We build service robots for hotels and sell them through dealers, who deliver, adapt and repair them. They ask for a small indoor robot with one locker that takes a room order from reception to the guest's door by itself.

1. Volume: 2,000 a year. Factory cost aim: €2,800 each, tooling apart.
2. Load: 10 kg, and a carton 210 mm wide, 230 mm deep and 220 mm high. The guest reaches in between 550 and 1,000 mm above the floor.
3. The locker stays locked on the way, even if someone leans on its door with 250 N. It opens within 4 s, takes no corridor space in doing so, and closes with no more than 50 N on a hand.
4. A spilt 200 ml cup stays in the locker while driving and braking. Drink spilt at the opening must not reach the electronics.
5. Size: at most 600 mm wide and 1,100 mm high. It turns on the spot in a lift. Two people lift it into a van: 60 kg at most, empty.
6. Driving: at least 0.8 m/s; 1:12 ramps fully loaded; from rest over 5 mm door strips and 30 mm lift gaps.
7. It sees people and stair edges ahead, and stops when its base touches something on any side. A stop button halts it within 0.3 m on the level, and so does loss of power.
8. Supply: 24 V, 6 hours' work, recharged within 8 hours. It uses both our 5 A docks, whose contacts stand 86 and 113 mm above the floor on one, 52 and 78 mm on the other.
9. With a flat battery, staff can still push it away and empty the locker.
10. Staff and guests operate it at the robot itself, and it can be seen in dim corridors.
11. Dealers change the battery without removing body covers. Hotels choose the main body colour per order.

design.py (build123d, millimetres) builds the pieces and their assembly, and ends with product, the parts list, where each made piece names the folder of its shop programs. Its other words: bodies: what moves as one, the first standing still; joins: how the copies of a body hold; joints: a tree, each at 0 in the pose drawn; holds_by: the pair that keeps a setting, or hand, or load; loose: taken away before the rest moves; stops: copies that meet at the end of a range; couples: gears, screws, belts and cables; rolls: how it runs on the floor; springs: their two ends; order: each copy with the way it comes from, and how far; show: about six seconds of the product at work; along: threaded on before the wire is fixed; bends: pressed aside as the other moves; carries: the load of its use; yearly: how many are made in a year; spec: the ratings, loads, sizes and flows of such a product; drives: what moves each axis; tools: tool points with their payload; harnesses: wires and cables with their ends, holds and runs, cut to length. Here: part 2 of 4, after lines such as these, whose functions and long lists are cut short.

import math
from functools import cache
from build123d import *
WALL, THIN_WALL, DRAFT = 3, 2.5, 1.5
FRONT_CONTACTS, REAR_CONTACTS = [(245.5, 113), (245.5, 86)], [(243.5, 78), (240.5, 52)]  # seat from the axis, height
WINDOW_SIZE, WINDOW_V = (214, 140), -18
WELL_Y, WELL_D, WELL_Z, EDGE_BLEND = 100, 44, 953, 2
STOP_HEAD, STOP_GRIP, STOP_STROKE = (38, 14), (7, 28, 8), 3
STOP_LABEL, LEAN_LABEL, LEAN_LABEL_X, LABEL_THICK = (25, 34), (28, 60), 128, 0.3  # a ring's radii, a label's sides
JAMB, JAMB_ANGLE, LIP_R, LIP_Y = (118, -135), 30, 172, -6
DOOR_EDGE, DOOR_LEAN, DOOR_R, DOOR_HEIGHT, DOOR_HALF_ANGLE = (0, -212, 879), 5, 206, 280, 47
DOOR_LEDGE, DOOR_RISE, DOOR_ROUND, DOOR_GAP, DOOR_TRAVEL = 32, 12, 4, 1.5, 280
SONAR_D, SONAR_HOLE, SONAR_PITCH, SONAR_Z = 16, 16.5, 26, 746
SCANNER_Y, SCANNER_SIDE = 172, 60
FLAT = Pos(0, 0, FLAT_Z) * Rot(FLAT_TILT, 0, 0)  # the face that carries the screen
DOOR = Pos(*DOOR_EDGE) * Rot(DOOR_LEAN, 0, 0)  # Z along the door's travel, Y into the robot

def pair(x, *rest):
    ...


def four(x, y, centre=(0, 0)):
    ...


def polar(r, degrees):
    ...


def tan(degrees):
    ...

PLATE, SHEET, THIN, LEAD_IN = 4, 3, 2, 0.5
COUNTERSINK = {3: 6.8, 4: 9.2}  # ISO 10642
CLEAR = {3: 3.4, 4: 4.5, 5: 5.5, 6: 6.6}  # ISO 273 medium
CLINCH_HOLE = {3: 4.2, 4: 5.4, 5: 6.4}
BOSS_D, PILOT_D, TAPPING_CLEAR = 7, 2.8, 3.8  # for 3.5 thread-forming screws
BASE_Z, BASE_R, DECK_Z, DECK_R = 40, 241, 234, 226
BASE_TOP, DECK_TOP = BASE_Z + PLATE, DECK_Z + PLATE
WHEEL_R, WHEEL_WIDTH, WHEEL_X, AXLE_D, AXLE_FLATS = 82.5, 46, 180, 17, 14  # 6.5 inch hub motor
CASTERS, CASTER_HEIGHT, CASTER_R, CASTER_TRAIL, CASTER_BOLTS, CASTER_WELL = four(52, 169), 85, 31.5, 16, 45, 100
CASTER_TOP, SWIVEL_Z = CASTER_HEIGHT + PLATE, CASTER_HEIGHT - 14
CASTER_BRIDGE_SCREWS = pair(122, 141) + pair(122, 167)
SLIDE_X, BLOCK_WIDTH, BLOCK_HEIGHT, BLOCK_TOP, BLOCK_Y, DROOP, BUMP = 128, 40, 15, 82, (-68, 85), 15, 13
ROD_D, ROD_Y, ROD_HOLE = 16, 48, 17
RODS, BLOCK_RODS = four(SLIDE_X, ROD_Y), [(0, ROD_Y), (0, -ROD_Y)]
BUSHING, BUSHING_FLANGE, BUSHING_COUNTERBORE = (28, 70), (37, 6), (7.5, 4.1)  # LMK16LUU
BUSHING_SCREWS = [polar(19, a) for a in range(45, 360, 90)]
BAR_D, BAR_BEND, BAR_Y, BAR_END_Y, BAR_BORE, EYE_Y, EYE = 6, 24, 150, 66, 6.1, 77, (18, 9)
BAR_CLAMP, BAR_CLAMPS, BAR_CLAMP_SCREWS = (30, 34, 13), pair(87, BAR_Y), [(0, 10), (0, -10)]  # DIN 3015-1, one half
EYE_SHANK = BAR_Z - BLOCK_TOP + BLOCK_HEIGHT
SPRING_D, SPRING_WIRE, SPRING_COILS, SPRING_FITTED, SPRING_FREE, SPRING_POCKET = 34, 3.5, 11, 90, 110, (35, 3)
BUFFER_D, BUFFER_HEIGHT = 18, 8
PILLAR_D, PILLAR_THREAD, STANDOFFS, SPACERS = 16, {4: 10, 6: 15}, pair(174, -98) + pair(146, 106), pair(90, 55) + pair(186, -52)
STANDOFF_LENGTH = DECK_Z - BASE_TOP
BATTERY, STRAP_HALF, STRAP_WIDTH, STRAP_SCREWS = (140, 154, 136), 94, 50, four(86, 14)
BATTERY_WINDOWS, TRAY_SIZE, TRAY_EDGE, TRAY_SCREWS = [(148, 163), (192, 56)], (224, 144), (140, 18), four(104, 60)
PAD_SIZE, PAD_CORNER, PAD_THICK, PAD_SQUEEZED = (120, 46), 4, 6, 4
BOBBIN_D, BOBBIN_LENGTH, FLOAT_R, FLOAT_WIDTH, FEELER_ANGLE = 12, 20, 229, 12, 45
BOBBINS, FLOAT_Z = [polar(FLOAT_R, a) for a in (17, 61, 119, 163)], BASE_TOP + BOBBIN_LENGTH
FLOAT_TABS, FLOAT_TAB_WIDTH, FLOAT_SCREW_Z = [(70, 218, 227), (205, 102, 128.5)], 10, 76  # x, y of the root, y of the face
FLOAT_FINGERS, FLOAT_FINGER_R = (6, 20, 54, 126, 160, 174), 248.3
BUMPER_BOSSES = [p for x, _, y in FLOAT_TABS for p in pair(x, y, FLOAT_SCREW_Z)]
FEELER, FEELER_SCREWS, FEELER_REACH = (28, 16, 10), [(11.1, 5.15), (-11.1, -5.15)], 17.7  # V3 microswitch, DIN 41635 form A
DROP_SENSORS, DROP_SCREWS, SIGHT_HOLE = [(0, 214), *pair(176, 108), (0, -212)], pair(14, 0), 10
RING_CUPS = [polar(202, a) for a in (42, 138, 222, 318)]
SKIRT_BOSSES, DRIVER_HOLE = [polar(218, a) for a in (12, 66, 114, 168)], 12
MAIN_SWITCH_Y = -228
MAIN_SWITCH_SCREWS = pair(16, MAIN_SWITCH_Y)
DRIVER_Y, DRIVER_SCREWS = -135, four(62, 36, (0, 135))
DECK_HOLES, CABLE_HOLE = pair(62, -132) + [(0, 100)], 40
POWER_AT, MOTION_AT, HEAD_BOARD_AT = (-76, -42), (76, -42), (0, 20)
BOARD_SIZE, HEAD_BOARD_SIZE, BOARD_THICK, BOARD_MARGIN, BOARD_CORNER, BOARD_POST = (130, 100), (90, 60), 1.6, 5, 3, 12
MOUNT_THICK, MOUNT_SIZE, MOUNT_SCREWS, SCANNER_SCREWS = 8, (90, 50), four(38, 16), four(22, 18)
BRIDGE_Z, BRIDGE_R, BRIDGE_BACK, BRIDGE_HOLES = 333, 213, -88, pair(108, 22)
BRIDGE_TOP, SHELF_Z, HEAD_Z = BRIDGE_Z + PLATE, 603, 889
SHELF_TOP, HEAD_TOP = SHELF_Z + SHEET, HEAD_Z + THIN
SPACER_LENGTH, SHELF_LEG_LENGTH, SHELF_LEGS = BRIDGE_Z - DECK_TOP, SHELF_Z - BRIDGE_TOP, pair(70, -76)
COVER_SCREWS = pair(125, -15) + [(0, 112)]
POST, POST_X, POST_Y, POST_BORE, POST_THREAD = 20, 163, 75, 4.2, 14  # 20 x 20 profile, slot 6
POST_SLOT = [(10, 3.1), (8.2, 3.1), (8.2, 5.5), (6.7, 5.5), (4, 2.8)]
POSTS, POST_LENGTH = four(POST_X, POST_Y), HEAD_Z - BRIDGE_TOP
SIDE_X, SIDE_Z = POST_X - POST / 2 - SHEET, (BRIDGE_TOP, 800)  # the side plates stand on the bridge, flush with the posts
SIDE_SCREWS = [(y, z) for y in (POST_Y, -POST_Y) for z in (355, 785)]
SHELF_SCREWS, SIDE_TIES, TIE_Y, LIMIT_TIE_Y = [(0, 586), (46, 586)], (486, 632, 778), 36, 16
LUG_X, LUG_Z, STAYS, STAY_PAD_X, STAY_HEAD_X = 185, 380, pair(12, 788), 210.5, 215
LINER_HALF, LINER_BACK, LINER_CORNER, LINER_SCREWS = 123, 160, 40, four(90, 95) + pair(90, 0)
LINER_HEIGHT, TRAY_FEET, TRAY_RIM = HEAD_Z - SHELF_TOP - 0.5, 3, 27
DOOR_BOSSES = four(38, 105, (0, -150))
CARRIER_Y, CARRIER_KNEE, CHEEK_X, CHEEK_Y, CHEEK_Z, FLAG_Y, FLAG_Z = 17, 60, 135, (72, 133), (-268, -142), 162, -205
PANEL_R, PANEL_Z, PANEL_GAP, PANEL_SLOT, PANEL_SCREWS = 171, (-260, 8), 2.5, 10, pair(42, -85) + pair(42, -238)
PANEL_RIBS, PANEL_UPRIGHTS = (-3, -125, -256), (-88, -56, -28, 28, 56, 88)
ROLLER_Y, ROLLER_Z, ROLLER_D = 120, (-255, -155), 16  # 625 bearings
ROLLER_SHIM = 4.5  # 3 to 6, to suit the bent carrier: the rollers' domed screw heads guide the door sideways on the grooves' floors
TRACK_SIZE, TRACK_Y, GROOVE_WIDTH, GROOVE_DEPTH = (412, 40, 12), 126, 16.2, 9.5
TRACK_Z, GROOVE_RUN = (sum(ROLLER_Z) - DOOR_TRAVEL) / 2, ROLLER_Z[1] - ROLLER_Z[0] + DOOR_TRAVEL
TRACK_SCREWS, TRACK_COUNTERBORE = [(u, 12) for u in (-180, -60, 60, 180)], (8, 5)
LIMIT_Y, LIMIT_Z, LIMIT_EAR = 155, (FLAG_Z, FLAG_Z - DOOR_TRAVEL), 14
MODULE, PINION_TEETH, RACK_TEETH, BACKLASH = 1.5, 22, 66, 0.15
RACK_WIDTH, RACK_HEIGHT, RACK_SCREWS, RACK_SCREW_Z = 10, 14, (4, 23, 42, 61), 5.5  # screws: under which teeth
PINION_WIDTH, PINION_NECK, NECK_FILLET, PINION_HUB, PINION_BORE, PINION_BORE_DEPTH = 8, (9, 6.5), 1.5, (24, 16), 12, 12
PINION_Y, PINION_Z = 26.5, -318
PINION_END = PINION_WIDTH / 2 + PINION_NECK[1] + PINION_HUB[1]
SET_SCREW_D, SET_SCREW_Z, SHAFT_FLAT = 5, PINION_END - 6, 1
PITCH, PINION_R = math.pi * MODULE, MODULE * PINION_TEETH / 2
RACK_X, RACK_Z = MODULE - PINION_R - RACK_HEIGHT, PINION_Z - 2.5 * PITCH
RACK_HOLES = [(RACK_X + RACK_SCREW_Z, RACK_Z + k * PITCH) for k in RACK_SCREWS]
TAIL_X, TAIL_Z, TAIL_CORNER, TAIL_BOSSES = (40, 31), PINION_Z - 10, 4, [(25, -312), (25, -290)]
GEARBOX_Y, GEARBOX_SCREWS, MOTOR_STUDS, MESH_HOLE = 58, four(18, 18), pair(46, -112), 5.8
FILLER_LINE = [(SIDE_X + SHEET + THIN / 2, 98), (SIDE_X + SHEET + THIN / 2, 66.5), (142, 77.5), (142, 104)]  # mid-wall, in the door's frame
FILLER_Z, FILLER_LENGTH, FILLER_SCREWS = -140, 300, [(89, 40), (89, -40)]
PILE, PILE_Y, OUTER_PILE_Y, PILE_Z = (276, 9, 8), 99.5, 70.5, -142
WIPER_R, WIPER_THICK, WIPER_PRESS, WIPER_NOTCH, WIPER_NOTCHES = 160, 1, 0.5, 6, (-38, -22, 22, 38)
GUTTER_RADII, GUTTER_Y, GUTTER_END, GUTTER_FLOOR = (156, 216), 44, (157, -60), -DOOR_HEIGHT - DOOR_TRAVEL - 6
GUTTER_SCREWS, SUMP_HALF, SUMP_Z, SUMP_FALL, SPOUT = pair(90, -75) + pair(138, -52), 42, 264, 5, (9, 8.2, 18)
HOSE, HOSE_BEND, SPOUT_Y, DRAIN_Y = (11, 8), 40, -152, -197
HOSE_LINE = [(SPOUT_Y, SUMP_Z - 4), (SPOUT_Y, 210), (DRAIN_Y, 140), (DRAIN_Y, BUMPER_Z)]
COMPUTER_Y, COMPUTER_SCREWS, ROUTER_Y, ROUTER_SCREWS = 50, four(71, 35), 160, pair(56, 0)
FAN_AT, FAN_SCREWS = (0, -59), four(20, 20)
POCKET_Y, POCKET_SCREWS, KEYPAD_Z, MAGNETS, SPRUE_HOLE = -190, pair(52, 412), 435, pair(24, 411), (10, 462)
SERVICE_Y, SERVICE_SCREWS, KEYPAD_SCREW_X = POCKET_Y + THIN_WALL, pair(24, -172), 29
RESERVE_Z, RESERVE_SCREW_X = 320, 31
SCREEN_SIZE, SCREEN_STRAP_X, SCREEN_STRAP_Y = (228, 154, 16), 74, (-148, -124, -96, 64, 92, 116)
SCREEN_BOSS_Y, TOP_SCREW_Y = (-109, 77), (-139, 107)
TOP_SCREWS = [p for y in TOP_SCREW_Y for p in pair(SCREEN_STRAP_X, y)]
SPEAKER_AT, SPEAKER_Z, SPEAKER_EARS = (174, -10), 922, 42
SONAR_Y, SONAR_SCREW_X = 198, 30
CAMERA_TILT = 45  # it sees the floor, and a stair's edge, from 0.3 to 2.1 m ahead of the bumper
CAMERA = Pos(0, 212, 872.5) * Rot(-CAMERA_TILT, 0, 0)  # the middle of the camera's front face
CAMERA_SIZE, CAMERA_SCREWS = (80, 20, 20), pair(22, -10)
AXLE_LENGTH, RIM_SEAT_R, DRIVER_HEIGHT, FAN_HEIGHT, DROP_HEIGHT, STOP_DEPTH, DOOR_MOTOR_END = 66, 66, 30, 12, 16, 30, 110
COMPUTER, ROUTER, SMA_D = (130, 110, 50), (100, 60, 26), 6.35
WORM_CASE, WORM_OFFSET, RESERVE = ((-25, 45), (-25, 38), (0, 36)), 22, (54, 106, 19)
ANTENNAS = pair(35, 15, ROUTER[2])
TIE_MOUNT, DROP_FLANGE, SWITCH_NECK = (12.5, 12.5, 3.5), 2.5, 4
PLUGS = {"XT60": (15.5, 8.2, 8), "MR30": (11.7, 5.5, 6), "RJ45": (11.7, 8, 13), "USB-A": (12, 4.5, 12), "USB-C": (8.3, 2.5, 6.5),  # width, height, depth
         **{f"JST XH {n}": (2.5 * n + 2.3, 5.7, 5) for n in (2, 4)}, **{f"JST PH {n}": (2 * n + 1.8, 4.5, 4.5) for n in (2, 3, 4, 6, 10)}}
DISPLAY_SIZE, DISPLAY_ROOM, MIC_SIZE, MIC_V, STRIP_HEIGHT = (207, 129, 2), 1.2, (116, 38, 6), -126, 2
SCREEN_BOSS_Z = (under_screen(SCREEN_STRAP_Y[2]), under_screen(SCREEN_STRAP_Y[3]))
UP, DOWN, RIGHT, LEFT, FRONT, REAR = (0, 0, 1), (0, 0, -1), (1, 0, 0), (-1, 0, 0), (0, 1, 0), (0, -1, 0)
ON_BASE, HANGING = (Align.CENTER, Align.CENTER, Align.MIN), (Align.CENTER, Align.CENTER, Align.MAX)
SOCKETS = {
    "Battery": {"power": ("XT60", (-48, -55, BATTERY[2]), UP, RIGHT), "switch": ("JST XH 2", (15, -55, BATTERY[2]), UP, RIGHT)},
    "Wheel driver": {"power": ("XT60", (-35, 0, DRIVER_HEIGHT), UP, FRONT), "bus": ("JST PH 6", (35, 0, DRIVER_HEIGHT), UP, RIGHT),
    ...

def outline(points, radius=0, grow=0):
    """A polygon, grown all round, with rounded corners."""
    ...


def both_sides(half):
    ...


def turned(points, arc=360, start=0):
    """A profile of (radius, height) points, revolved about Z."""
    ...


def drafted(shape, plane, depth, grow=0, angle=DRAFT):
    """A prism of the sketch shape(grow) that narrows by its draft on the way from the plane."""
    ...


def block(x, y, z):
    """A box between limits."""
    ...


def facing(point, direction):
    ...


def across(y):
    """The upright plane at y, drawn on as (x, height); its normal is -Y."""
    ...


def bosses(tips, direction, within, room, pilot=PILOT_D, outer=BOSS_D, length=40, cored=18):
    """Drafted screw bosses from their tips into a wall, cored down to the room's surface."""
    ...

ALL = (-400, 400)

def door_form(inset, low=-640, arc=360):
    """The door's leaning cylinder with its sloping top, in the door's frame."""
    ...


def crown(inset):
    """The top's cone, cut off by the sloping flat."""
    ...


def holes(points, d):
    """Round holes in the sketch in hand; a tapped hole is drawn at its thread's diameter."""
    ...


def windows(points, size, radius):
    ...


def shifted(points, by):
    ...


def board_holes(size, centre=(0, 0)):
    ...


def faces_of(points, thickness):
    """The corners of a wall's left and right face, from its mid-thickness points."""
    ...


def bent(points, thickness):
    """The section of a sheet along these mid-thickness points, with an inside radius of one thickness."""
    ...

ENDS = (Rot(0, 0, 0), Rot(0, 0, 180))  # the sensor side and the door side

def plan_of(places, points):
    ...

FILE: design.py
def make_battery_tray():
    side = BATTERY[1] / 2 + 0.5 + THIN / 2
    with BuildPart() as part:
        extrude(Plane.YZ * bent(both_sides([(side, TRAY_EDGE[1]), (side, THIN / 2)]), THIN), TRAY_EDGE[0] / 2, both=True)
        fillet(part.edges().filter_by(Axis.Y).group_by(Axis.Z)[-1], 4)
        with BuildSketch():
            RectangleRounded(*TRAY_SIZE, 6)
        extrude(amount=THIN)
        with Locations(*STRAP_SCREWS):
            Hole(CLINCH_HOLE[4] / 2)
        with Locations(*TRAY_SCREWS):
            Hole(CLEAR[4] / 2)
    return part.part


def make_battery_strap():
    side, top = BATTERY[0] / 2 + 0.5 + THIN / 2, BATTERY[2] + PAD_SQUEEZED + THIN / 2
    with BuildPart() as part:
        extrude(Plane.XZ * bent(both_sides([(STRAP_HALF, THIN / 2), (side, THIN / 2), (side, top)]), THIN), STRAP_WIDTH / 2, both=True)
        with Locations(*STRAP_SCREWS):
            Hole(CLEAR[4] / 2)
    return part.part


def make_battery_pad():
    with BuildPart() as part:
        with BuildSketch():
            RectangleRounded(*PAD_SIZE, PAD_CORNER)
        extrude(amount=PAD_THICK)
    return part.part


def make_bumper_carrier():
    """A steel arc that stiffens a bumper: four tabs are screwed to it, and six fingers back its wall."""
    level = FLOAT_Z + THIN / 2
    with BuildPart() as part:
        with BuildSketch(Plane.XY.offset(FLOAT_Z)):
            with BuildLine(mode=Mode.PRIVATE):
                arc = CenterArc((0, 0), FLOAT_R, 3, 174)
            SlotArc(arc, FLOAT_WIDTH)
            with Locations(*[Rot(0, 0, a) * Pos(FLOAT_FINGER_R - 10, 0) for a in FLOAT_FINGERS]):
                RectangleRounded(20, 10, 3)
            windows(pair(FLOAT_TABS[0][0], FLOAT_TABS[0][2]), (FLOAT_TAB_WIDTH + 2 * THIN + 1, 5 * THIN), 1)  # bend reliefs
            holes(BOBBINS, CLEAR[4])
        extrude(amount=THIN)
        for x, root, face in [p for tab in FLOAT_TABS for p in pair(*tab)]:
            tab = bent([(root, level), (face - THIN / 2, level), (face - THIN / 2, FLOAT_SCREW_Z + 6)], THIN)
            extrude(Plane.YZ.offset(x) * tab, FLOAT_TAB_WIDTH / 2, both=True)
        with Locations(*[facing(p, FRONT) for p in BUMPER_BOSSES]):
            Hole(TAPPING_CLEAR / 2, THIN)
    return part.part


def make_deck():
    with BuildPart() as part:
        with BuildSketch():
            Circle(DECK_R)
            holes(DECK_HOLES, CABLE_HOLE)
            holes([(0, SPOUT_Y)], HOSE[0] + 3)
            holes(STANDOFFS + SPACERS + RODS, CLEAR[6])
            holes(pair(SLIDE_X, 0), 6)  # for self-clinching studs
            holes(plan_of(ENDS, SKIRT_BOSSES), CLEAR[4])
            holes(RING_CUPS + SERVICE_SCREWS + shifted(MOUNT_SCREWS, (0, SCANNER_Y)), 4)
            holes(board_holes(BOARD_SIZE, POWER_AT) + board_holes(BOARD_SIZE, MOTION_AT), CLINCH_HOLE[3])
        extrude(amount=PLATE)
    return part.part


def make_scanner_mount():
    with BuildPart() as part:
        with BuildSketch():
            RectangleRounded(*MOUNT_SIZE, 6)
            holes(MOUNT_SCREWS, CLEAR[4])
        extrude(amount=MOUNT_THICK)
        with Locations(*[facing((x, y, 0), DOWN) for x, y in SCANNER_SCREWS]):
            CounterSinkHole(CLEAR[3] / 2, COUNTERSINK[3] / 2, counter_sink_angle=90)
    return part.part


def make_service_bracket():
    face, foot = SERVICE_Y + SHEET / 2, DECK_TOP + SHEET / 2
    with BuildPart() as part:
        extrude(Plane.YZ * bent([(SERVICE_Y + 26, foot), (face, foot), (face, KEYPAD_Z + 20)], SHEET), 70, both=True)
        with BuildSketch(across(0)):
            add(outline(both_sides([(36, DECK_Z - 10), (36, 365), (62, 398), (62, KEYPAD_Z + 16)]), 5))
            windows([(0, KEYPAD_Z - 21)], (18, 60), 4)
            holes(POCKET_SCREWS, CLINCH_HOLE[4])
            holes(pair(KEYPAD_SCREW_X, KEYPAD_Z) + pair(RESERVE_SCREW_X, RESERVE_Z), 3)
        extrude(amount=200, mode=Mode.INTERSECT)
        with Locations(*[(x, y, DECK_TOP) for x, y in SERVICE_SCREWS]):
            Hole(CLEAR[4] / 2, SHEET)
    return part.part


def board(size):
    with BuildPart() as part:
        with BuildSketch():
            RectangleRounded(*size, BOARD_CORNER)
            holes(board_holes(size), 3.2)
        extrude(amount=BOARD_THICK)
    return part.part


def make_power_board():
    return board(BOARD_SIZE)


def make_motion_board():
    return board(BOARD_SIZE)


def make_head_board():
    return board(HEAD_BOARD_SIZE)


# ---------------------------------------------------------------- Upper frame and locker
def gutter_plan(grow, half=GUTTER_END[0]):
    with BuildSketch() as sketch:
        with Locations((0, GUTTER_Y)):
            Circle(GUTTER_RADII[1] + grow)
            Circle(GUTTER_RADII[0] - grow, mode=Mode.SUBTRACT)
        add(outline(both_sides([(half, -300), (half, GUTTER_END[1])]), grow=grow), mode=Mode.INTERSECT)
        fillet(sketch.vertices(), 10 + grow)
    return sketch.sketch


def gutter_form(inset):
    """The trough's floor leans with the door, and so falls toward the sump, into which the rack dips."""
    rim, fall = Plane.XY.offset(BRIDGE_Z), tan(SUMP_FALL)
    root, tip = (d / 2 - 0.6 * inset for d in SPOUT[:2])
    funnel = [(0, -SPOUT[2]), (tip, -SPOUT[2]), (root, inset), (root + 80, inset + 80 * fall), (root + 80, 80), (0, 80)]
    with BuildPart() as part:
        add(drafted(lambda grow: outline(both_sides([(SUMP_HALF, -200), (SUMP_HALF, -90)]), grow=grow), rim, -100, -inset))
        add(Pos(0, SPOUT_Y, SUMP_Z) * turned(funnel), mode=Mode.INTERSECT)
        add(DOOR * block(ALL, ALL, (GUTTER_FLOOR + inset, 0)))
        add(drafted(gutter_plan, rim, -100, -inset), mode=Mode.INTERSECT)
    return part.part


def make_gutter():
    with BuildPart() as part:
        add(gutter_form(0))
        with BuildSketch(Plane.XY.offset(BRIDGE_Z)):
            with Locations(*GUTTER_SCREWS):
                RectangleRounded(24, 24, 4)
            holes(GUTTER_SCREWS, CLEAR[4])
        extrude(amount=-THIN)
        add(gutter_form(THIN), mode=Mode.SUBTRACT)
    return part.part


def make_bridge():
    with BuildPart() as part:
        with BuildSketch() as plan:
            Circle(BRIDGE_R)
            split(bisect_by=across(BRIDGE_BACK), keep=Keep.BOTTOM)
            fillet(plan.vertices().group_by(Axis.Y)[0], 8)
            add(gutter_plan(-6, SIDE_X - 2), mode=Mode.SUBTRACT)  # drips from the door's ends fall through
            holes(BRIDGE_HOLES, CABLE_HOLE)
            holes([FAN_AT], 44)
            holes(SHELF_LEGS, CLEAR[4])
            holes(SPACERS, CLEAR[6])
            holes(POSTS, CLEAR[5])
            holes(COVER_SCREWS, TAPPING_CLEAR)
            holes(shifted(COMPUTER_SCREWS, (0, COMPUTER_Y)) + shifted(ROUTER_SCREWS, (0, ROUTER_Y)) + shifted(FAN_SCREWS, FAN_AT) + GUTTER_SCREWS, 4)
        extrude(amount=PLATE)
    return part.part


def post_section():
    with BuildSketch() as sketch:
        RectangleRounded(POST, POST, 1.5)
        with PolarLocations(0, 4):
            Polygon(*POST_SLOT, *[(u, -v) for u, v in reversed(POST_SLOT)], align=None, mode=Mode.SUBTRACT)
        holes([(0, 0)], POST_BORE)
    return sketch.sketch


def make_post():
    with BuildPart() as part:
        extrude(post_section(), POST_LENGTH)
        with Locations((0, 0, 0), (0, 0, POST_LENGTH)):
            Hole(2.5, POST_THREAD)
    return part.part


def beside_door(y, z):
    """A point of the door's frame, as (y, height)."""
    return tuple((DOOR * Pos(0, y, z)).position)[1:]


TRACK_HOLES = [beside_door(TRACK_Y + v, TRACK_Z + u) for u, v in TRACK_SCREWS]
LIMIT_HOLES = [beside_door(LIMIT_Y, z + d) for z in LIMIT_Z for d in (LIMIT_EAR, -LIMIT_EAR)]
FILLER_HOLES = [beside_door(y, FILLER_Z + z) for y, z in FILLER_SCREWS]


def make_side_plate():
    with BuildPart() as part:
        with BuildSketch():
            with Locations((0, sum(SIDE_Z) / 2)):
                RectangleRounded(2 * POST_Y + POST, SIDE_Z[1] - SIDE_Z[0], 5)
            (y1, _), (y2, z2) = FILLER_HOLES
            add(outline([(-POST_Y, SIDE_Z[1]), (y1 - 9, SIDE_Z[1]), (y2 - 8, z2 - 12), (-POST_Y, z2 - 12)], 5))  # ear for the jamb filler
            windows([(30, 410)], (54, 100), 10)
            windows([(22, 532)], (70, 64), 10)
            windows([(18, 705)], (78, 110), 10)
            windows([(y + d, z) for y, heights in ((TIE_Y, SIDE_TIES), (LIMIT_TIE_Y, SIDE_TIES[:2])) for z in heights for d in (5, -5)], (4, 8), 1.5)
            holes(SIDE_SCREWS + SHELF_SCREWS, CLEAR[5])
            holes(STAYS, CLEAR[4])
            holes(TRACK_HOLES, CLINCH_HOLE[4])
            holes(LIMIT_HOLES, 3)
            holes(FILLER_HOLES, 4)
        extrude(amount=SHEET)
    return part.part


def filler_section():
    left, right = faces_of(FILLER_LINE, THIN)
    return outline([tuple(p)[:2] for p in right + left[::-1]], 0.5)


def make_jamb_filler():
    with BuildPart() as part:
        extrude(filler_section(), FILLER_LENGTH / 2, both=True)
        with Locations(*[facing((FILLER_LINE[0][0], y, z), RIGHT) for y, z in FILLER_SCREWS]):
            Hole(CLEAR[4] / 2, THIN)
    return part.part


def make_shell_lug():
    with BuildPart() as part:
        with BuildSketch():
            SlotCenterPoint(((LUG_X - POST_X) / 2, 0), (0, 0), 14)
            holes([(0, 0)], CLEAR[5])
            holes([(LUG_X - POST_X, 0)], TAPPING_CLEAR)
        extrude(amount=SHEET)
    return part.part


def behind_door(z, gap):
    """The plan at this height of all that stays clear of the sinking door's panel."""
    y = DOOR_EDGE[1] + DOOR_R / math.cos(math.radians(DOOR_LEAN)) + (DOOR_EDGE[2] - z) * tan(DOOR_LEAN)
    with BuildSketch() as sketch:
        with Locations((0, y)):
            Circle(PANEL_R - gap)
        with Locations((0, 100)):
            Rectangle(400, 300)
    return sketch.sketch


def make_shelf():
    side, drop = SIDE_X - SHEET / 2, SHELF_SCREWS[0][1] - SHELF_Z
    with BuildPart() as part:
        with BuildSketch():
            with Locations((0, -20)):
                RectangleRounded(2 * LINER_HALF, 350, 30)
            add(behind_door(SHELF_Z, PANEL_GAP + 1), mode=Mode.INTERSECT)
        extrude(amount=SHEET)
        extrude(across(58) * bent(both_sides([(side, drop - 10), (side, SHEET / 2)]), SHEET), 70)
        with BuildSketch():
            with Locations((0, 85)):
                RectangleRounded(120, 70, 15)
            with Locations(*SHELF_LEGS):
                Circle(CLEAR[4] / 2)
            with Locations(*LINER_SCREWS):
                Circle(CLINCH_HOLE[4] / 2)
            with Locations(*MOTOR_STUDS):
                Circle(2)
        extrude(amount=SHEET, mode=Mode.SUBTRACT)
        with Locations(*[facing((0, y, drop), RIGHT) for y, _ in SHELF_SCREWS]):
            Hole(CLINCH_HOLE[5] / 2)
    return part.part


def wiper_plan():
    lip = behind_door(SHELF_Z, -WIPER_PRESS)
    centre = Pos(lip.edges().filter_by(GeomType.CIRCLE)[0].arc_center)
    with BuildSketch() as sketch:
        add(lip)
        add(outline(both_sides([(LINER_HALF, -200), (LINER_HALF, -60)])), mode=Mode.INTERSECT)
        holes([centre], 2 * WIPER_R)
        holes([centre * Pos(polar(PANEL_R + 1, 270 + a)) for a in WIPER_NOTCHES], WIPER_NOTCH)
    return sketch.sketch


def make_sill_wiper():
    """It keeps cards and coins out of the gap behind the door; its notches let drink through to the gutter."""
    with BuildPart() as part:
        extrude(wiper_plan(), WIPER_THICK, dir=UP)
    return part.part


def liner_plan(grow):
    return outline(both_sides([(LINER_HALF, -260), (LINER_HALF, LINER_BACK)]), LINER_CORNER, grow)


def liner_form(inset):
    return drafted(liner_plan, Plane.XY.offset(SHELF_TOP + inset), LINER_HEIGHT, -inset, -1)


def liner_reach():
    """All that lies behind the sinking door's panel."""
    return DOOR * Pos(0, 0, 80) * door_form(DOOR_R - PANEL_R + PANEL_GAP) + block(ALL, (0, 400), (0, 1000))


def make_locker_liner():
    with BuildPart() as part:
        add(liner_form(0))
        add(liner_form(WALL), mode=Mode.SUBTRACT)
        add(liner_reach(), mode=Mode.INTERSECT)
        with Locations(*[(x, y, SHELF_TOP) for x, y in LINER_SCREWS + SHELF_LEGS]):
            Hole(CLEAR[4] / 2, WALL)
    return part.part


def tray_plan(grow):
    return liner_plan(grow - WALL - 1.5) & behind_door(SHELF_TOP + TRAY_RIM / 2, PANEL_GAP - grow)


def tray_form(inset):
    return drafted(tray_plan, Plane.XY.offset(TRAY_FEET + inset), TRAY_RIM, -inset, -2)


def make_spill_tray():
    with BuildPart() as part:
        add(tray_form(0))
        add(tray_form(THIN), mode=Mode.SUBTRACT)
        with GridLocations(42, 0, 6, 1):  # ribs that lift it over the screw heads
            Box(1.2, 200, TRAY_FEET, align=ON_BASE)
    return part.part


def make_head_plate():
    tip, level = (CAMERA * Pos(0, -2, -(CAMERA_SIZE[2] + THIN) / 2)).position, HEAD_Z + THIN / 2
    with BuildPart() as part:
        with BuildSketch(Plane.XY.offset(HEAD_Z)):
            add(outline(both_sides([(191, -104), (191, 104), (110, 171)]), 5))
            with Locations((0, LIP_Y)):
                Circle(LIP_R - 4)
            windows(pair(190, TIE_Y), (76, 44), 8)
            holes(POSTS, CLEAR[5])
            holes(TOP_SCREWS, CLEAR[4])
            holes(board_holes(HEAD_BOARD_SIZE, HEAD_BOARD_AT), CLINCH_HOLE[3])
        extrude(amount=THIN)
        extrude(Plane.YZ * bent([(165, level), (tip.Y - (level - tip.Z) / tan(CAMERA_TILT), level), (tip.Y, tip.Z)], THIN), 32, both=True)
        with Locations(*[CAMERA * Pos(x, y, -CAMERA_SIZE[2] / 2) for x, y in CAMERA_SCREWS]):
            Hole(CLEAR[3] / 2, SHEET)
    return part.part


def make_screen_strap():
    foot, front, back = HEAD_TOP + THIN / 2, *(z - THIN / 2 for z in SCREEN_BOSS_Z)
    y = SCREEN_STRAP_Y
    line = [(y[0], foot), (y[1], foot), (y[1], front), (y[2], front), (y[3], back), (y[4], back), (y[4], foot), (y[5], foot)]
    with BuildPart() as part:
        extrude(Plane.YZ * bent(line, THIN), 10, both=True)
        with Locations(*[(0, y, HEAD_TOP) for y in TOP_SCREW_Y]):
            Hole(CLINCH_HOLE[4] / 2)
        with Locations(*[(0, y, HEAD_TOP) for y in SCREEN_BOSS_Y]):
            Hole(TAPPING_CLEAR / 2)
    return part.part


# ---------------------------------------------------------------- Door drive
def make_door_carrier():
    cheek, web, low, high = CHEEK_X - PLATE / 2, CARRIER_Y + PLATE / 2, RACK_Z + 10, -18
    with BuildPart() as part:
        extrude(Plane.XY.offset(low) * bent(both_sides([(cheek, FLAG_Y), (cheek, CHEEK_Y[0]), (CARRIER_KNEE, web)]), PLATE), high - low)
        with BuildSketch(across(200)):
            spine = CARRIER_KNEE - 8
            add(outline(both_sides([(-RACK_X + 2, low), (spine - 12, CHEEK_Z[0]), (160, CHEEK_Z[0]), (160, CHEEK_Z[1]), (spine, CHEEK_Z[1]), (spine, high)]), 4))
            holes(DOOR_BOSSES + TAIL_BOSSES, TAPPING_CLEAR)
            holes(RACK_HOLES, CLEAR[4])
            holes(PANEL_SCREWS, 4)
        extrude(amount=200, mode=Mode.INTERSECT)
        with BuildSketch(Plane.YZ):  # leaves the flags that the limit switches sense
            with Locations(*[(CHEEK_Y[1] + 25, FLAG_Z + d) for d in (58, -58)]):
                RectangleRounded(50, 100, 3)
        extrude(amount=160, both=True, mode=Mode.SUBTRACT)
        with Locations(*[facing((0, ROLLER_Y, z), RIGHT) for z in ROLLER_Z]):
            Hole(CLINCH_HOLE[5] / 2)
    return part.part


def about_door(points, half_angle=DOOR_HALF_ANGLE):
    """A profile revolved about the door's axis, in the door's frame."""
    return Pos(0, DOOR_R, 0) * turned(points, 2 * half_angle, 270 - half_angle)


def before_panel(depth):
    """All that lies further out than this depth under the panel's face."""
    return about_door([(PANEL_R + depth, -400), (300, -400), (300, 100), (PANEL_R + depth, 100)])


def panel_cups(grow):
    """Screw cups on which the panel stands on the carrier."""
    with BuildPart() as part:
        with Locations(*[facing((x, CARRIER_Y + PLATE + THIN - grow, z), FRONT) for x, z in PANEL_SCREWS]):
            Cone(4.5 + grow, 5 + grow, 22, align=ON_BASE)
    return part.part


def make_door_panel():
    """The door's smooth inner skin, which shuts rack and pinion in; only the pinion's neck passes its slot."""
    back, (low, high) = PANEL_R + THIN_WALL, PANEL_Z
    with BuildPart() as ribs:
        for z in PANEL_RIBS:
            add(about_door([(back - 1, z - 0.8), (back + 8, z - 0.6), (back + 8, z + 0.6), (back - 1, z + 0.8)]))
        between = about_door([(back - 1, PANEL_RIBS[-1]), (back + 6, PANEL_RIBS[-1]), (back + 6, PANEL_RIBS[0]), (back - 1, PANEL_RIBS[0])])
        for x in PANEL_UPRIGHTS:
            y = DOOR_R - math.sqrt(back**2 - x**2)
            section = outline([(x - 0.85, y + 3), (x - 0.55, y - 10), (x + 0.55, y - 10), (x + 0.85, y + 3)])
            add(extrude(section, -DOOR_HEIGHT, mode=Mode.PRIVATE) & between)
        extrude(outline(both_sides([(CHEEK_X - 13, 0), (CHEEK_X - 10, 100)])), -DOOR_HEIGHT, mode=Mode.INTERSECT)
        lane = outline(both_sides([(4 - RACK_X, CARRIER_Y), (3 - RACK_X, 45)]))
        extrude(Plane.XY.offset(PANEL_RIBS[0] - 5) * lane, -DOOR_HEIGHT, mode=Mode.SUBTRACT)
    with BuildPart() as tail:
        add(about_door([(PANEL_R, TAIL_Z + 0.1), (back, TAIL_Z), (back, high), (PANEL_R, high)]))
        shape = outline([(PANEL_SLOT / 2, low + 20), (PANEL_SLOT / 2, TAIL_Z), (TAIL_X[1], TAIL_Z), (TAIL_X[0], low + 20)], TAIL_CORNER)
        extrude(across(50) * shape, 50, mode=Mode.INTERSECT)
        add(bosses([(x, CARRIER_Y + PLATE, z) for x, z in TAIL_BOSSES], FRONT, before_panel(1), before_panel(THIN_WALL)))
    with BuildPart() as part:
        add(about_door([(PANEL_R, low + 0.1), (back, low), (back, high), (PANEL_R, high - 0.1)]))
        add([ribs.part, tail.part])
        add(panel_cups(THIN) & before_panel(1))
        add(panel_cups(0), mode=Mode.SUBTRACT)
        with BuildSketch(across(50)):
            with Locations((0, PINION_Z + DOOR_TRAVEL / 2)):
                SlotCenterToCenter(DOOR_TRAVEL + 4, PANEL_SLOT, rotation=90)
            with Locations(*PANEL_SCREWS):
                Circle(CLEAR[4] / 2)
        extrude(amount=50, mode=Mode.SUBTRACT)
    return part.part


def make_door_track():
    with BuildPart() as part:
        Box(*TRACK_SIZE, align=HANGING)
        with BuildSketch():
            with Locations((0, ROLLER_Y - TRACK_Y)):
                SlotCenterToCenter(GROOVE_RUN, GROOVE_WIDTH)
        extrude(amount=-GROOVE_DEPTH, mode=Mode.SUBTRACT)
        with Locations(*TRACK_SCREWS):
            CounterBoreHole(CLEAR[4] / 2, TRACK_COUNTERBORE[0] / 2, TRACK_COUNTERBORE[1])
    return part.part


def make_rack():
    def half_gap(rise):
        return PITCH / 4 + BACKLASH / 2 + rise * tan(20), RACK_HEIGHT - MODULE + rise

    with BuildPart() as part:
        Box(RACK_TEETH * PITCH, RACK_WIDTH, RACK_HEIGHT, align=(Align.MIN, Align.CENTER, Align.MIN))
        with BuildSketch(Plane.XZ):
            with Locations(*[((k + 0.5) * PITCH, 0) for k in range(RACK_TEETH)]):
                Polygon(*both_sides([half_gap(-1.25 * MODULE), half_gap(MODULE)]), align=None)
        extrude(amount=RACK_WIDTH, both=True, mode=Mode.SUBTRACT)
        with Locations(*[facing((k * PITCH, 0, RACK_SCREW_Z), FRONT) for k in RACK_SCREWS]):
            Hole(2)
    return part.part


def make_pinion():
    base, tip, root = PINION_R * math.cos(math.radians(20)), PINION_R + MODULE, PINION_R - 1.25 * MODULE

    def half_tooth(r):
        involute = [math.tan(a) - a for a in (math.radians(20), math.acos(min(base / r, 1)))]
        return math.degrees((PITCH / 2 - BACKLASH) / (2 * PINION_R) + involute[0] - involute[1])

    with BuildPart() as part:
        with BuildSketch(mode=Mode.PRIVATE) as tooth:
            with BuildLine():
                flanks = [Spline(*[polar(r, s * half_tooth(r)) for r in (base + (tip - base) * k / 4 for k in range(5))]) for s in (-1, 1)]
                ThreePointArc(flanks[0] @ 1, (tip, 0), flanks[1] @ 1)
                Polyline(flanks[1] @ 0, polar(root - 1, half_tooth(base)), polar(root - 1, -half_tooth(base)), flanks[0] @ 0)
            make_face()
        with BuildSketch():
            Circle(root)
            with PolarLocations(0, PINION_TEETH):
                add(tooth.sketch)
        extrude(amount=PINION_WIDTH / 2, both=True)
        with Locations((0, 0, PINION_WIDTH / 2)):
            Cylinder(PINION_NECK[0] / 2, PINION_NECK[1], align=ON_BASE)
        with Locations((0, 0, PINION_END)):
            Cylinder(PINION_HUB[0] / 2, PINION_HUB[1], align=HANGING)
            Hole(PINION_BORE / 2, PINION_BORE_DEPTH)
        fillet(part.edges().filter_by(GeomType.CIRCLE).group_by(SortBy.RADIUS)[0], NECK_FILLET)
        with Locations(facing((0, 0, SET_SCREW_Z), LEFT)):
            Cylinder(SET_SCREW_D / 2, PINION_HUB[0], align=ON_BASE, mode=Mode.SUBTRACT)
    return part.part


def make_motor_bracket():
    (y, z), top, half = beside_door(GEARBOX_Y - PLATE / 2, PINION_Z - 27), SHELF_Z - PLATE / 2, MOTOR_STUDS[0][0] + 10
    with BuildPart() as part:
        extrude(Plane.YZ * bent([(MOTOR_STUDS[0][1] + 24, top), (y - (top - z) * tan(DOOR_LEAN), top), (y, z)], PLATE), half, both=True)
        chamfer(part.edges().filter_by(Axis(GEARBOX)).group_by(Axis.Z)[0], 28)
        with BuildSketch(Plane(GEARBOX)):
            Circle(PINION_BORE / 2 + 1)
            with Locations(*GEARBOX_SCREWS):
                Circle(CLEAR[4] / 2)
        extrude(amount=-PLATE, mode=Mode.SUBTRACT)
        with Locations(*[(x, y, SHELF_Z) for x, y in MOTOR_STUDS]):  # wide holes that set the pinion's mesh and depth
            Hole(MESH_HOLE / 2, PLATE)
    return part.part


# ---------------------------------------------------------------- Bought units
def tube(outer, inner, length):
    with BuildPart() as part:
        Cylinder(outer / 2, length, align=ON_BASE)
        if inner:
            Hole(inner / 2)
    return part.part


def make_hub_stator():
    """The hub motor's axle with its flats, 27-slot stator, brake and bearings; Z points out of the robot."""
    with BuildPart() as part:
        with BuildSketch():
            Circle(54)
            holes([(0, 0)], 64)
            with PolarLocations(47, 27):
                Rectangle(15, 3, mode=Mode.SUBTRACT)
        extrude(amount=13, both=True)
        Cylinder(33, 4)
        add(turned([(23, 2), (31, 2), (31, 19.2), (23, 19.2)]))  # brake coil and sprung shoe, lifted off the outer cover
        with Locations((0, 0, -18), (0, 0, 14)):  # two 6003-2RS
            Cylinder(17.45, 10)
        with Locations((0, 0, 19)):
            Cylinder(AXLE_D / 2, 19 + AXLE_LENGTH, align=HANGING)
        with Locations(*pair(AXLE_FLATS / 2 + 2, 0, -30)):
            Box(4, AXLE_D, 40, align=HANGING, mode=Mode.SUBTRACT)
    return part.part


def make_hub_rotor():
    """Rim with magnet ring, and both covers."""
    half = WHEEL_WIDTH / 2
    inside = [(17.5, -half), (17.5, -13), (22, -13), (22, -19), (57, -19), (57, -14), (54.5, -14), (54.5, 14), (57, 14), (57, 19.5), (22, 19.5), (22, 9), (17.5, 9), (17.5, 19.1), (0, 19.1)]
    return turned([*inside, (0, half), (RIM_SEAT_R, half), (RIM_SEAT_R, -half)])


def make_tyre():
    with BuildPart() as part:
        with BuildSketch(Plane.XZ) as section:
            with Locations(((WHEEL_R + RIM_SEAT_R) / 2, 0)):
                Rectangle(WHEEL_R - RIM_SEAT_R, WHEEL_WIDTH)
            fillet(section.vertices().group_by(Axis.X)[-1], 7)
            with Locations((WHEEL_R, 0)), GridLocations(0, 8, 1, 4):
                Rectangle(3, 2, mode=Mode.SUBTRACT)
        revolve(axis=Axis.Z)
    return part.part


def make_caster_plate():
    with BuildPart() as part:
        with BuildSketch(Plane.XY.offset(CASTER_HEIGHT)):
            RectangleRounded(60, 60, 6)
            holes(four(CASTER_BOLTS / 2, CASTER_BOLTS / 2), 6.5)
        extrude(amount=-SHEET)
        add(Pos(0, 0, SWIVEL_Z) * turned([(0, -3), (8, -3), (8, -0.1), (5, -0.1), (5, 6), (22, 6), (22, 12), (0, 12)]))
    return part.part

def make_caster_fork():
    with BuildPart() as part:
        extrude(Plane.YZ * outline([(16, SWIVEL_Z + 5), (-17, SWIVEL_Z + 5), (-CASTER_TRAIL - 9, CASTER_R - 7), (-CASTER_TRAIL + 6, CASTER_R - 7)], 4), 13, both=True)
        Box(21, 100, SWIVEL_Z, align=ON_BASE, mode=Mode.SUBTRACT)
        with Locations((0, 0, SWIVEL_Z)):
            Cylinder(22, 6, align=ON_BASE)
            Hole(5.05)
        with Locations(facing((0, -CASTER_TRAIL, CASTER_R), RIGHT)):
            Cylinder(3, 30)
    return part.part


def make_caster_wheel():
    with BuildPart() as part:
        Cylinder(CASTER_R, 20.6)
        fillet(part.edges().filter_by(GeomType.CIRCLE), 4)
        Hole(3.05)
    return part.part


def make_guide_rod():
    with BuildPart() as part:
        Cylinder(ROD_D / 2, STANDOFF_LENGTH, align=ON_BASE)
        chamfer(part.edges().filter_by(GeomType.CIRCLE), LEAD_IN)
        with Locations((0, 0, 0), (0, 0, STANDOFF_LENGTH)):
            Hole(3, PILLAR_THREAD[6])
    return part.part


def make_ball_bushing():
    side, thick = BUSHING_FLANGE
    with BuildPart() as part:
        with BuildSketch():
            RectangleRounded(side, side, 5)
        extrude(amount=thick)
        Cylinder(BUSHING[0] / 2, BUSHING[1], align=ON_BASE)
        Hole(ROD_D / 2 + 0.02)
        with Locations(*[(x, y, thick) for x, y in BUSHING_SCREWS]):
            CounterBoreHole(CLEAR[4] / 2, BUSHING_COUNTERBORE[0] / 2, BUSHING_COUNTERBORE[1])
    return part.part


def make_rod_end():
    """The bar's end slides in its ball, which tilts with the bar; the ball is one with the eye"""
    with BuildPart() as part:
        Cylinder(3, EYE_SHANK, align=HANGING)
        with Locations(facing((0, 0, 0), FRONT)):
            Cylinder(EYE[0] / 2, EYE[1])
            Hole(BAR_BORE / 2)
    return part.part


def make_bar_clamp():
    with BuildPart() as part:
        Box(*BAR_CLAMP, align=ON_BASE)
        fillet(part.edges().filter_by(Axis.Z), 3)
        with Locations(facing((0, 0, 0), RIGHT)):
            Hole(BAR_BORE / 2)
        with Locations(*BAR_CLAMP_SCREWS):
            Hole(CLEAR[6] / 2)
    return part.part


def make_drain_hose():
    with BuildPart() as part:
        with BuildLine(Plane.YZ) as path:
            FilletPolyline(*HOSE_LINE, radius=HOSE_BEND)
        with BuildSketch(Plane((0, *HOSE_LINE[0]))):
            Circle(HOSE[0] / 2)
            holes([(0, 0)], HOSE[1])
        sweep(path=path.line)
    return part.part


def make_pile_strip():
    with BuildPart() as part:
        Box(*PILE, align=ON_BASE)
    return part.part


def make_reserve_battery():
    return cased(RESERVE, (2 * RESERVE_SCREW_X + 8, 20), pair(RESERVE_SCREW_X, 0), CLEAR[3])


def make_spring():
    return tube(SPRING_D, SPRING_D - 2 * SPRING_WIRE, SPRING_FITTED)


def make_buffer():
    return turned([(0, -6), (3, -6), (3, 0), (BUFFER_D / 2, 0), (BUFFER_D / 2, BUFFER_HEIGHT), (0, BUFFER_HEIGHT)])


def make_bobbin():
    r, top = BOBBIN_D / 2, BOBBIN_LENGTH
    return turned([(0, -PLATE), (2, -PLATE), (2, 0), (r, 0), (r, top), (2, top), (2, top - 5), (0, top - 5)])


def make_grommet():
    r = CABLE_HOLE / 2
    return turned([(r - 2, -1.5), (r + 1, -1.5), (r + 1, 0), (r, 0), (r, PLATE), (r + 3, PLATE), (r + 3, PLATE + 1.5), (r - 2, PLATE + 1.5)])


def cased(size, flange, screws, d, thick=2):
    """A unit's case on its mounting flange."""
    with BuildPart() as part:
        with BuildSketch():
            RectangleRounded(*flange, 2)
            holes(screws, d)
        extrude(amount=thick)
        with BuildSketch():
            RectangleRounded(*size[:2], 2)
        extrude(amount=size[2])
    return part.part


def sockets(name):
    """Sinks a unit's sockets into the part in hand."""
    for plug, mouth, out, row in SOCKETS[name].values():
        with Locations(Plane(mouth, row, out).location):
            width, height, depth = PLUGS[plug]
            Box(width + 0.3, height + 0.3, depth, align=HANGING, mode=Mode.SUBTRACT)
            with Locations((0, 0, -1)):  # the row of contacts
                Box(0.6 * width, 0.8, depth, align=HANGING)


def make_tie_mount():
    """The bundle lies along X, and its tie passes under the saddle."""
    with BuildPart() as part:
        Box(*TIE_MOUNT[:2], 1, align=ON_BASE)
        Box(8, 5, TIE_MOUNT[2], align=ON_BASE)
        with Locations((0, 0, 1)):
            Box(4, 6, 1.5, align=ON_BASE, mode=Mode.SUBTRACT)
    return part.part


def light_strip(radius, half_angle):
    return turned([(radius - 3, 0), (radius + 3, 0), (radius + 3, STRIP_HEIGHT), (radius - 3, STRIP_HEIGHT)], 2 * half_angle, 90 - half_angle)


def make_battery():
    with BuildPart() as part:
        Box(*BATTERY, align=ON_BASE)
        fillet(part.edges(), 4)
        sockets("Battery")
    return part.part


def make_wheel_driver():
    with BuildPart() as part:
        add(cased((110, 90, DRIVER_HEIGHT), (138, 90), shifted(DRIVER_SCREWS, (0, DRIVER_Y)), CLEAR[4], SHEET))
        with Locations((0, -45, 6)), GridLocations(8, 0, 12, 1):
            Box(4, 12, DRIVER_HEIGHT, align=ON_BASE, mode=Mode.SUBTRACT)
        sockets("Wheel driver")
    return part.part


def make_computer():
    with BuildPart() as part:
        add(cased(COMPUTER, (154, 90), COMPUTER_SCREWS, CLEAR[4], SHEET))
        with Locations((0, 0, COMPUTER[2])), GridLocations(8, 0, 15, 1):
            Box(5, COMPUTER[1], 20, mode=Mode.SUBTRACT)
        sockets("Computer")
    return part.part


def make_router():
    with BuildPart() as part:
        add(cased(ROUTER, (124, 20), ROUTER_SCREWS, CLEAR[4]))
        with Locations(*ANTENNAS):
            Cylinder(SMA_D / 2, 6, align=ON_BASE)
        sockets("Router")
    return part.part


def make_antenna():
    return turned([(0, 7), (SMA_D / 2, 7), (SMA_D / 2, 0), (5, 0), (5, 25), (3.5, 108), (0, 108)])


def make_fan():
    with BuildPart() as part:
        with BuildSketch():
            RectangleRounded(50, 50, 4)
            holes([(0, 0)], 46)
            holes(FAN_SCREWS, CLEAR[4])
            Circle(11)
            with PolarLocations(17, 7):
                Rectangle(15, 1.5, rotation=25)
        extrude(amount=FAN_HEIGHT)
    return part.part


def make_scanner():
    with BuildPart() as part:
        with BuildSketch():
            RectangleRounded(SCANNER_SIDE, SCANNER_SIDE, 4)
        extrude(amount=57)
        with Locations((0, 0, 57)):
            Cone(21, 25, 27, align=ON_BASE)
        with Locations(*SCANNER_SCREWS):
            Hole(1.5, 6)
    return part.part


def make_camera():
    with BuildPart() as part:
        Box(*CAMERA_SIZE, align=(Align.CENTER, Align.MAX, Align.CENTER))
        fillet(part.edges().filter_by(Axis.Y), 5)
        with Locations(*[facing((x, 0, 0), FRONT) for x in (-26, 8, 26)]):
            Hole(4.5, 1)
        with Locations(*[(x, y, -CAMERA_SIZE[2] / 2) for x, y in CAMERA_SCREWS]):
            Hole(1.5, 6)
        sockets("Depth camera")
    return part.part


def make_sonar():
    with BuildPart() as part:
        add(Rot(180, 0, 0) * cased((44, 22, 6), (70, 22), pair(SONAR_SCREW_X, 0), TAPPING_CLEAR))
        with Locations(*pair(SONAR_PITCH / 2, 0)):
            Cylinder(SONAR_D / 2, 13.5, align=ON_BASE)
        sockets("Ultrasonic pair")
    return part.part


def make_drop_sensor():
    return cased((20, 12, DROP_HEIGHT), (36, 12), DROP_SCREWS, CLEAR[3], DROP_FLANGE)


def make_limit_switch():
    with BuildPart() as part:
        add(cased((12, 20, 11), (12, 36), [(0, LIMIT_EAR), (0, -LIMIT_EAR)], CLEAR[3]))
        sockets("Limit switch")
    return part.part


def make_bumper_switch():
    """It lies flat; its leaf lever, toward +Y, rests at the bumper's wall."""
    side = FEELER[1] / 2
    with BuildPart() as part:
        with BuildSketch():
            RectangleRounded(*FEELER[:2], 2)
            holes(FEELER_SCREWS, 3.2)
        extrude(amount=FEELER[2])
        extrude(Plane.XY.offset(3) * outline([(-12, side - 0.5), (10, FEELER_REACH - 0.5), (10, FEELER_REACH), (-12, side)]), 4)
    return part.part


def make_main_switch():
    screws = shifted(MAIN_SWITCH_SCREWS, (0, -MAIN_SWITCH_Y))
    with BuildPart() as part:
        Box(44, 18, 24, align=HANGING)
        fillet(part.edges().filter_by(Axis.Y).group_by(Axis.Z)[0], 6)
        with Locations((0, -9, -16)):
            Box(18, 6, 10)
        Cylinder(4.5, SWITCH_NECK, align=ON_BASE)
        with Locations(*[facing((x, y, -24), DOWN) for x, y in screws]):
            CounterBoreHole(CLEAR[3] / 2, 3.5, 22)
    return part.part


def make_keypad():
    """Start key, the staff's lock switch, door key."""
    with BuildPart() as part:
        add(cased((50, 20, 9), (66, 20), pair(KEYPAD_SCREW_X, 0), CLEAR[3]))
        with Locations((0, 0, 9), *pair(16, 0, 9)):
            Cylinder(6, 2, align=ON_BASE)
        Cylinder(8, 10, align=HANGING)
        with Locations((0, 0, 11)):
            Box(1.5, 6, 12, align=HANGING, mode=Mode.SUBTRACT)
    return part.part


def make_screen():
    with BuildPart() as part:
        Box(*SCREEN_SIZE, align=HANGING)
        fillet(part.edges().filter_by(Axis.Z), 6)
        Box(DISPLAY_SIZE[0] + 2 * DISPLAY_ROOM, DISPLAY_SIZE[1] + 2 * DISPLAY_ROOM, DISPLAY_SIZE[2], align=HANGING, mode=Mode.SUBTRACT)
        sockets("Screen")
    return part.part


def make_display():
    with BuildPart() as part:
        Box(*DISPLAY_SIZE, align=HANGING)
    return part.part


def make_speaker():
    return cased((28, 68, 14), (12, 2 * SPEAKER_EARS + 10), [(0, SPEAKER_EARS), (0, -SPEAKER_EARS)], TAPPING_CLEAR)


def make_microphones():
    with BuildPart() as part:
        Box(*MIC_SIZE, align=HANGING)
        fillet(part.edges().filter_by(Axis.Z), 4)
    return part.part


def make_stop_body():
    return turned([(0, -STOP_DEPTH), (8, -STOP_DEPTH), (8, 0), (11, 0), (11, 2), (4.05, 2), (4.05, -10), (0, -10)])


def make_stop_head():
    """Its grip bar stands above the well's rim even when latched: a palm strikes it, and two fingers twist it free."""
    r, top = STOP_HEAD[0] / 2, STOP_HEAD[1]
    with BuildPart() as part:
        add(turned([(0, -7), (4, -7), (4, 5), (r, 5), (r, top), (0, top)]))
        fillet(part.edges().sort_by(Axis.Z)[-1], 4)
        with BuildSketch(Plane.XY.offset(top)):
            SlotOverall(STOP_GRIP[1], STOP_GRIP[0], rotation=90)
        extrude(amount=STOP_GRIP[2])
        fillet(part.faces().sort_by(Axis.Z)[-1].edges(), EDGE_BLEND)
    return part.part


def make_stop_nut():
    with BuildPart() as part:
        with BuildSketch():
            RegularPolygon(9.5, 6, major_radius=False)
            holes([(0, 0)], 16)
        extrude(amount=-4)
    return part.part


def make_stop_label():
    """A yellow ring round the stop button's well, which follows the top's surface."""
    with BuildPart() as part:
        with Locations((0, WELL_Y, WELL_Z)):
            Cylinder(STOP_LABEL[1], 40, align=ON_BASE)
            Cylinder(STOP_LABEL[0], 40, align=ON_BASE, mode=Mode.SUBTRACT)
        add(Pos(0, 0, 0.05 + LABEL_THICK) * crown(0), mode=Mode.INTERSECT)
        add(Pos(0, 0, 0.05) * crown(0), mode=Mode.SUBTRACT)
    return part.part


def make_lean_label():
    with BuildPart() as part:
        with BuildSketch():
            RectangleRounded(*LEAN_LABEL, 3)
        extrude(amount=LABEL_THICK)
    return part.part


def make_door_motor():
    """Worm gearbox and motor; X runs along the motor, Z into the gearbox."""
    with BuildPart() as part:
        add(block(*WORM_CASE))
        fillet(part.edges().filter_by(Axis.Z), 4)
        with Locations(facing((DOOR_MOTOR_END, WORM_OFFSET, WORM_CASE[2][1] / 2), RIGHT)):
            Cylinder(15.5, DOOR_MOTOR_END - 40, align=HANGING)
        Hole(PINION_BORE / 2 + 0.02, 33)
        with Locations(*GEARBOX_SCREWS):
            Hole(2, 7)
        sockets("Door motor")
    return part.part


def make_door_motor_shaft():
    with BuildPart() as part:
        with Locations((0, 0, PINION_END - PINION_BORE_DEPTH + 1)):
            Cylinder(PINION_BORE / 2 - 0.01, 48.9, align=ON_BASE)
            with Locations((-PINION_BORE / 2, 0)):
                Box(2 * SHAFT_FLAT, PINION_BORE, 13, align=ON_BASE, mode=Mode.SUBTRACT)
    return part.part


def make_slot_nut():
    with BuildPart() as part:
        extrude(Plane.XZ * outline(both_sides([(2.9, -0.3), (2.9, -1.8), (5.2, -1.8), (5.2, -3.2), (3.2, -5.2)])), 5, both=True)
        Hole(2.5)
    return part.part


# ---------------------------------------------------------------- Standard parts
@cache
def screw(standard, d, length):
    """Origin under the head, shank toward -Z."""
    head, height = {"ISO7380": ({3: 5.7, 4: 7.6, 5: 9.5, 6: 10.5}.get(d), 0.55 * d), "ISO4762": (1.5 * d + 1, d), "TAPPING": (6.6, 2.9)}.get(standard, (d, 0))
    with BuildPart() as part:
        Cylinder(d / 2, length, align=HANGING)
        chamfer(part.edges().sort_by(Axis.Z)[0], 0.12 * d)
        if standard == "ISO10642":
            Cone(d / 2, 1.12 * d, 0.62 * d, align=HANGING)
        elif height:
            Cylinder(head / 2, height, align=ON_BASE)
            fillet(part.edges().sort_by(Axis.Z)[-1], height * (0.1 if standard == "ISO4762" else 0.8))
        with BuildSketch(Plane.XY.offset(height)):
            if standard == "TAPPING":
                Rectangle(3.4, 0.8)
                Rectangle(0.8, 3.4)
            else:
                RegularPolygon(d * {"ISO4762": 0.4, "ISO4026": 0.25}.get(standard, 0.31), 6, major_radius=False)
        extrude(amount=-0.35 * d, mode=Mode.SUBTRACT)
    return part.part


@cache
def clinch_nut(d):
    outer, height = {4: (7.9, 2), 5: (8.7, 2)}[d]
    return turned([(d / 2, -0.9), (CLINCH_HOLE[d] / 2, -0.9), (CLINCH_HOLE[d] / 2, 0), (outer / 2, 0), (outer / 2, height), (d / 2, height)])


def stud(d, length):
    with BuildPart() as part:
        Cylinder(d / 2, length, align=ON_BASE)
        chamfer(part.edges().sort_by(Axis.Z)[-1], 0.11 * d)
    return part.part


def lock_nut(d):
    flats, hexagon, height = {4: (7, 3.2, 5), 6: (10, 5.2, 7)}[d]
    with BuildPart() as part:
        with BuildSketch():
            RegularPolygon(flats / 2, 6, major_radius=False)
        extrude(amount=hexagon)
        Cylinder(flats / 2 - 0.3, height, align=ON_BASE)
        Hole(d / 2)
    return part.part


# ---------------------------------------------------------------- Where the copies stand
def on(points, z, direction=UP):
    """Places at one height, with their Z along the direction."""
    return [facing((x, y, z), direction) for x, y in points]


def sideways(x, points, way):
    return [facing((x, y, z), (way, 0, 0)) for y, z in points]


def lengthways(y, points, direction):
    return [facing((x, y, z), direction) for x, z in points]


def behind(wall):
    """A place on the far side of a wall."""
    return Pos(0, 0, -wall) * Rot(180, 0, 0)


SIDES = {"right": 1, "left": -1}
END_NAMES = dict(zip(("front", "rear"), ENDS))
WHEELS = [Pos(s * WHEEL_X, 0, WHEEL_R) * Rot(0, 90 * s, 0) for s in SIDES.values()]
BUSHINGS = [Pos(s * SLIDE_X + x, y, BLOCK_TOP) for s in SIDES.values() for x, y in BLOCK_RODS]
FILLERS = [DOOR * Pos(0, 0, FILLER_Z) * Rot(0, turn, 0) for turn in (0, 180)]
ROLLERS = [DOOR * facing((s * (CHEEK_X + ROLLER_SHIM), ROLLER_Y, z), (s, 0, 0)) for s in SIDES.values() for z in ROLLER_Z]
TRACKS = [DOOR * Plane((s * (SIDE_X - TRACK_SIZE[2]), TRACK_Y, TRACK_Z), (0, 0, s), (-s, 0, 0)).location for s in SIDES.values()]
LIMITS = [DOOR * Plane((SIDE_X, LIMIT_Y, z), FRONT, LEFT).location for z in LIMIT_Z]
LUGS = [Plane((s * POST_X, POST_Y + POST / 2, LUG_Z), (s, 0, 0), FRONT).location for s in SIDES.values()]
CONTACTS = [end * Pos(0, y, z) * Rot(-90, 0, 0) for end, spots in zip(ENDS, (FRONT_CONTACTS, REAR_CONTACTS)) for y, z in spots]
GEARBOX = DOOR * Plane((0, GEARBOX_Y, PINION_Z), DOWN, FRONT).location
SCREEN = FLAT * Pos(0, WINDOW_V, -WALL)
DECK_BOARD_HOLES = board_holes(BOARD_SIZE, POWER_AT) + board_holes(BOARD_SIZE, MOTION_AT)
HEAD_BOARD_HOLES = board_holes(HEAD_BOARD_SIZE, HEAD_BOARD_AT)
UNITS = {"Battery": Pos(0, 0, BASE_Z), "Wheel driver": Pos(0, DRIVER_Y, CASTER_TOP), "Computer": Pos(0, COMPUTER_Y, BRIDGE_TOP),
         "Router": Pos(0, ROUTER_Y, BRIDGE_TOP), "Depth camera": CAMERA, "Ultrasonic pair": Pos(0, SONAR_Y, SONAR_Z) * Rot(-90, 0, 0), "Screen": SCREEN,
         "Door motor": GEARBOX}


def on_liner(x, z):
    return Pos(x, LINER_BACK, SHELF_TOP) * Rot(-1, 0, 0) * Plane((0, 0, z - SHELF_TOP), UP, FRONT).location


def stuck(point, along, normal=UP):
    return Plane(point, along, normal).location


def pile_on_liner(side):
    """Along the front edge of the liner's drafted wall."""
    low, high = (Vector(side * (LINER_HALF + (z - SHELF_TOP) * tan(1)), y, z) for y, z in (beside_door(PILE_Y, PILE_Z + d) for d in (0, 100)))
    return stuck(low, high - low, (side, 0, -tan(1)))


PILES = [DOOR * stuck((s * (x + face * THIN / 2), y, PILE_Z), UP, (s * face, 0, 0)) for s in SIDES.values()
         for x, y, face in ((FILLER_LINE[-1][0], PILE_Y - PILE[1], -1), (FILLER_LINE[0][0], OUTER_PILE_Y, 1))] + [pile_on_liner(s) for s in SIDES.values()]

# Self-adhesive tie mounts: what each sticks on, and where
TIE_MOUNTS = {
    "right motor": ("Caster bridge-2", stuck((87, -96, CASTER_TOP), FRONT)),
    "left motor": ("Caster bridge-2", stuck((-87, -96, CASTER_TOP), FRONT)),
    "rear sensors": ("Caster bridge-2", stuck((95, -168, CASTER_TOP), FRONT)),
    "rear contacts": ("Caster bridge-2", stuck((-95, -168, CASTER_TOP), FRONT)),
    "front sensors": ("Caster bridge-1", stuck((14, 118, CASTER_TOP), FRONT)),
    "front contacts": ("Caster bridge-1", stuck((-25, 181, CASTER_TOP), FRONT)),
    **{f"corner {n}": ("Base plate-1", stuck((x, y, BASE_TOP), RIGHT)) for n, (x, y) in enumerate(plan_of(ENDS, pair(128, 123)), 1)},
    "across driver": ("Wheel driver-1", stuck((-25, -163, CASTER_TOP + DRIVER_HEIGHT), RIGHT)),
    "deck sensors": ("Deck-1", stuck((30, 50, DECK_TOP), FRONT)),
    "deck contacts": ("Deck-1", stuck((-70, 28, DECK_TOP), RIGHT)),
    "under right": ("Deck-1", stuck((105, -138, DECK_Z), RIGHT, DOWN)),
    "under left": ("Deck-1", stuck((-105, -144, DECK_Z), RIGHT, DOWN)),
    "main switch": ("Wheel driver-1", stuck((14, -150, CASTER_TOP + DRIVER_HEIGHT), FRONT)),
    "keypad": ("Service bracket-1", stuck((0, SERVICE_Y + SHEET, 360), UP, FRONT)),
    "keypad foot": ("Service bracket-1", stuck((20, SERVICE_Y + SHEET, 290), UP, FRONT)),
    "reserve": ("Deck-1", stuck((101, -140, DECK_TOP), FRONT)),
    "door motor": ("Bridge-1", stuck((55, -40, BRIDGE_TOP), RIGHT)),
    "camera high": ("Locker liner-1", on_liner(75, 790)),
    "camera low": ("Locker liner-1", on_liner(75, 630)),
    "sonar": ("Locker liner-1", on_liner(-66, 810)),
    "head sonar": ("Head plate-1", stuck((-50, 140, HEAD_TOP), FRONT)),
    "head": ("Head plate-1", stuck((105, 36, HEAD_TOP), RIGHT)),
}

# Sets of small parts: what they fasten, the piece, and the places, whose Z is the way each comes from.
# Screws of the wheels, guides, bumpers and door take medium threadlocker
SMALL = {
    "caster bridges": ("Screw M4x8", on(plan_of(ENDS, CASTER_BRIDGE_SCREWS), BASE_TOP + PLATE)),
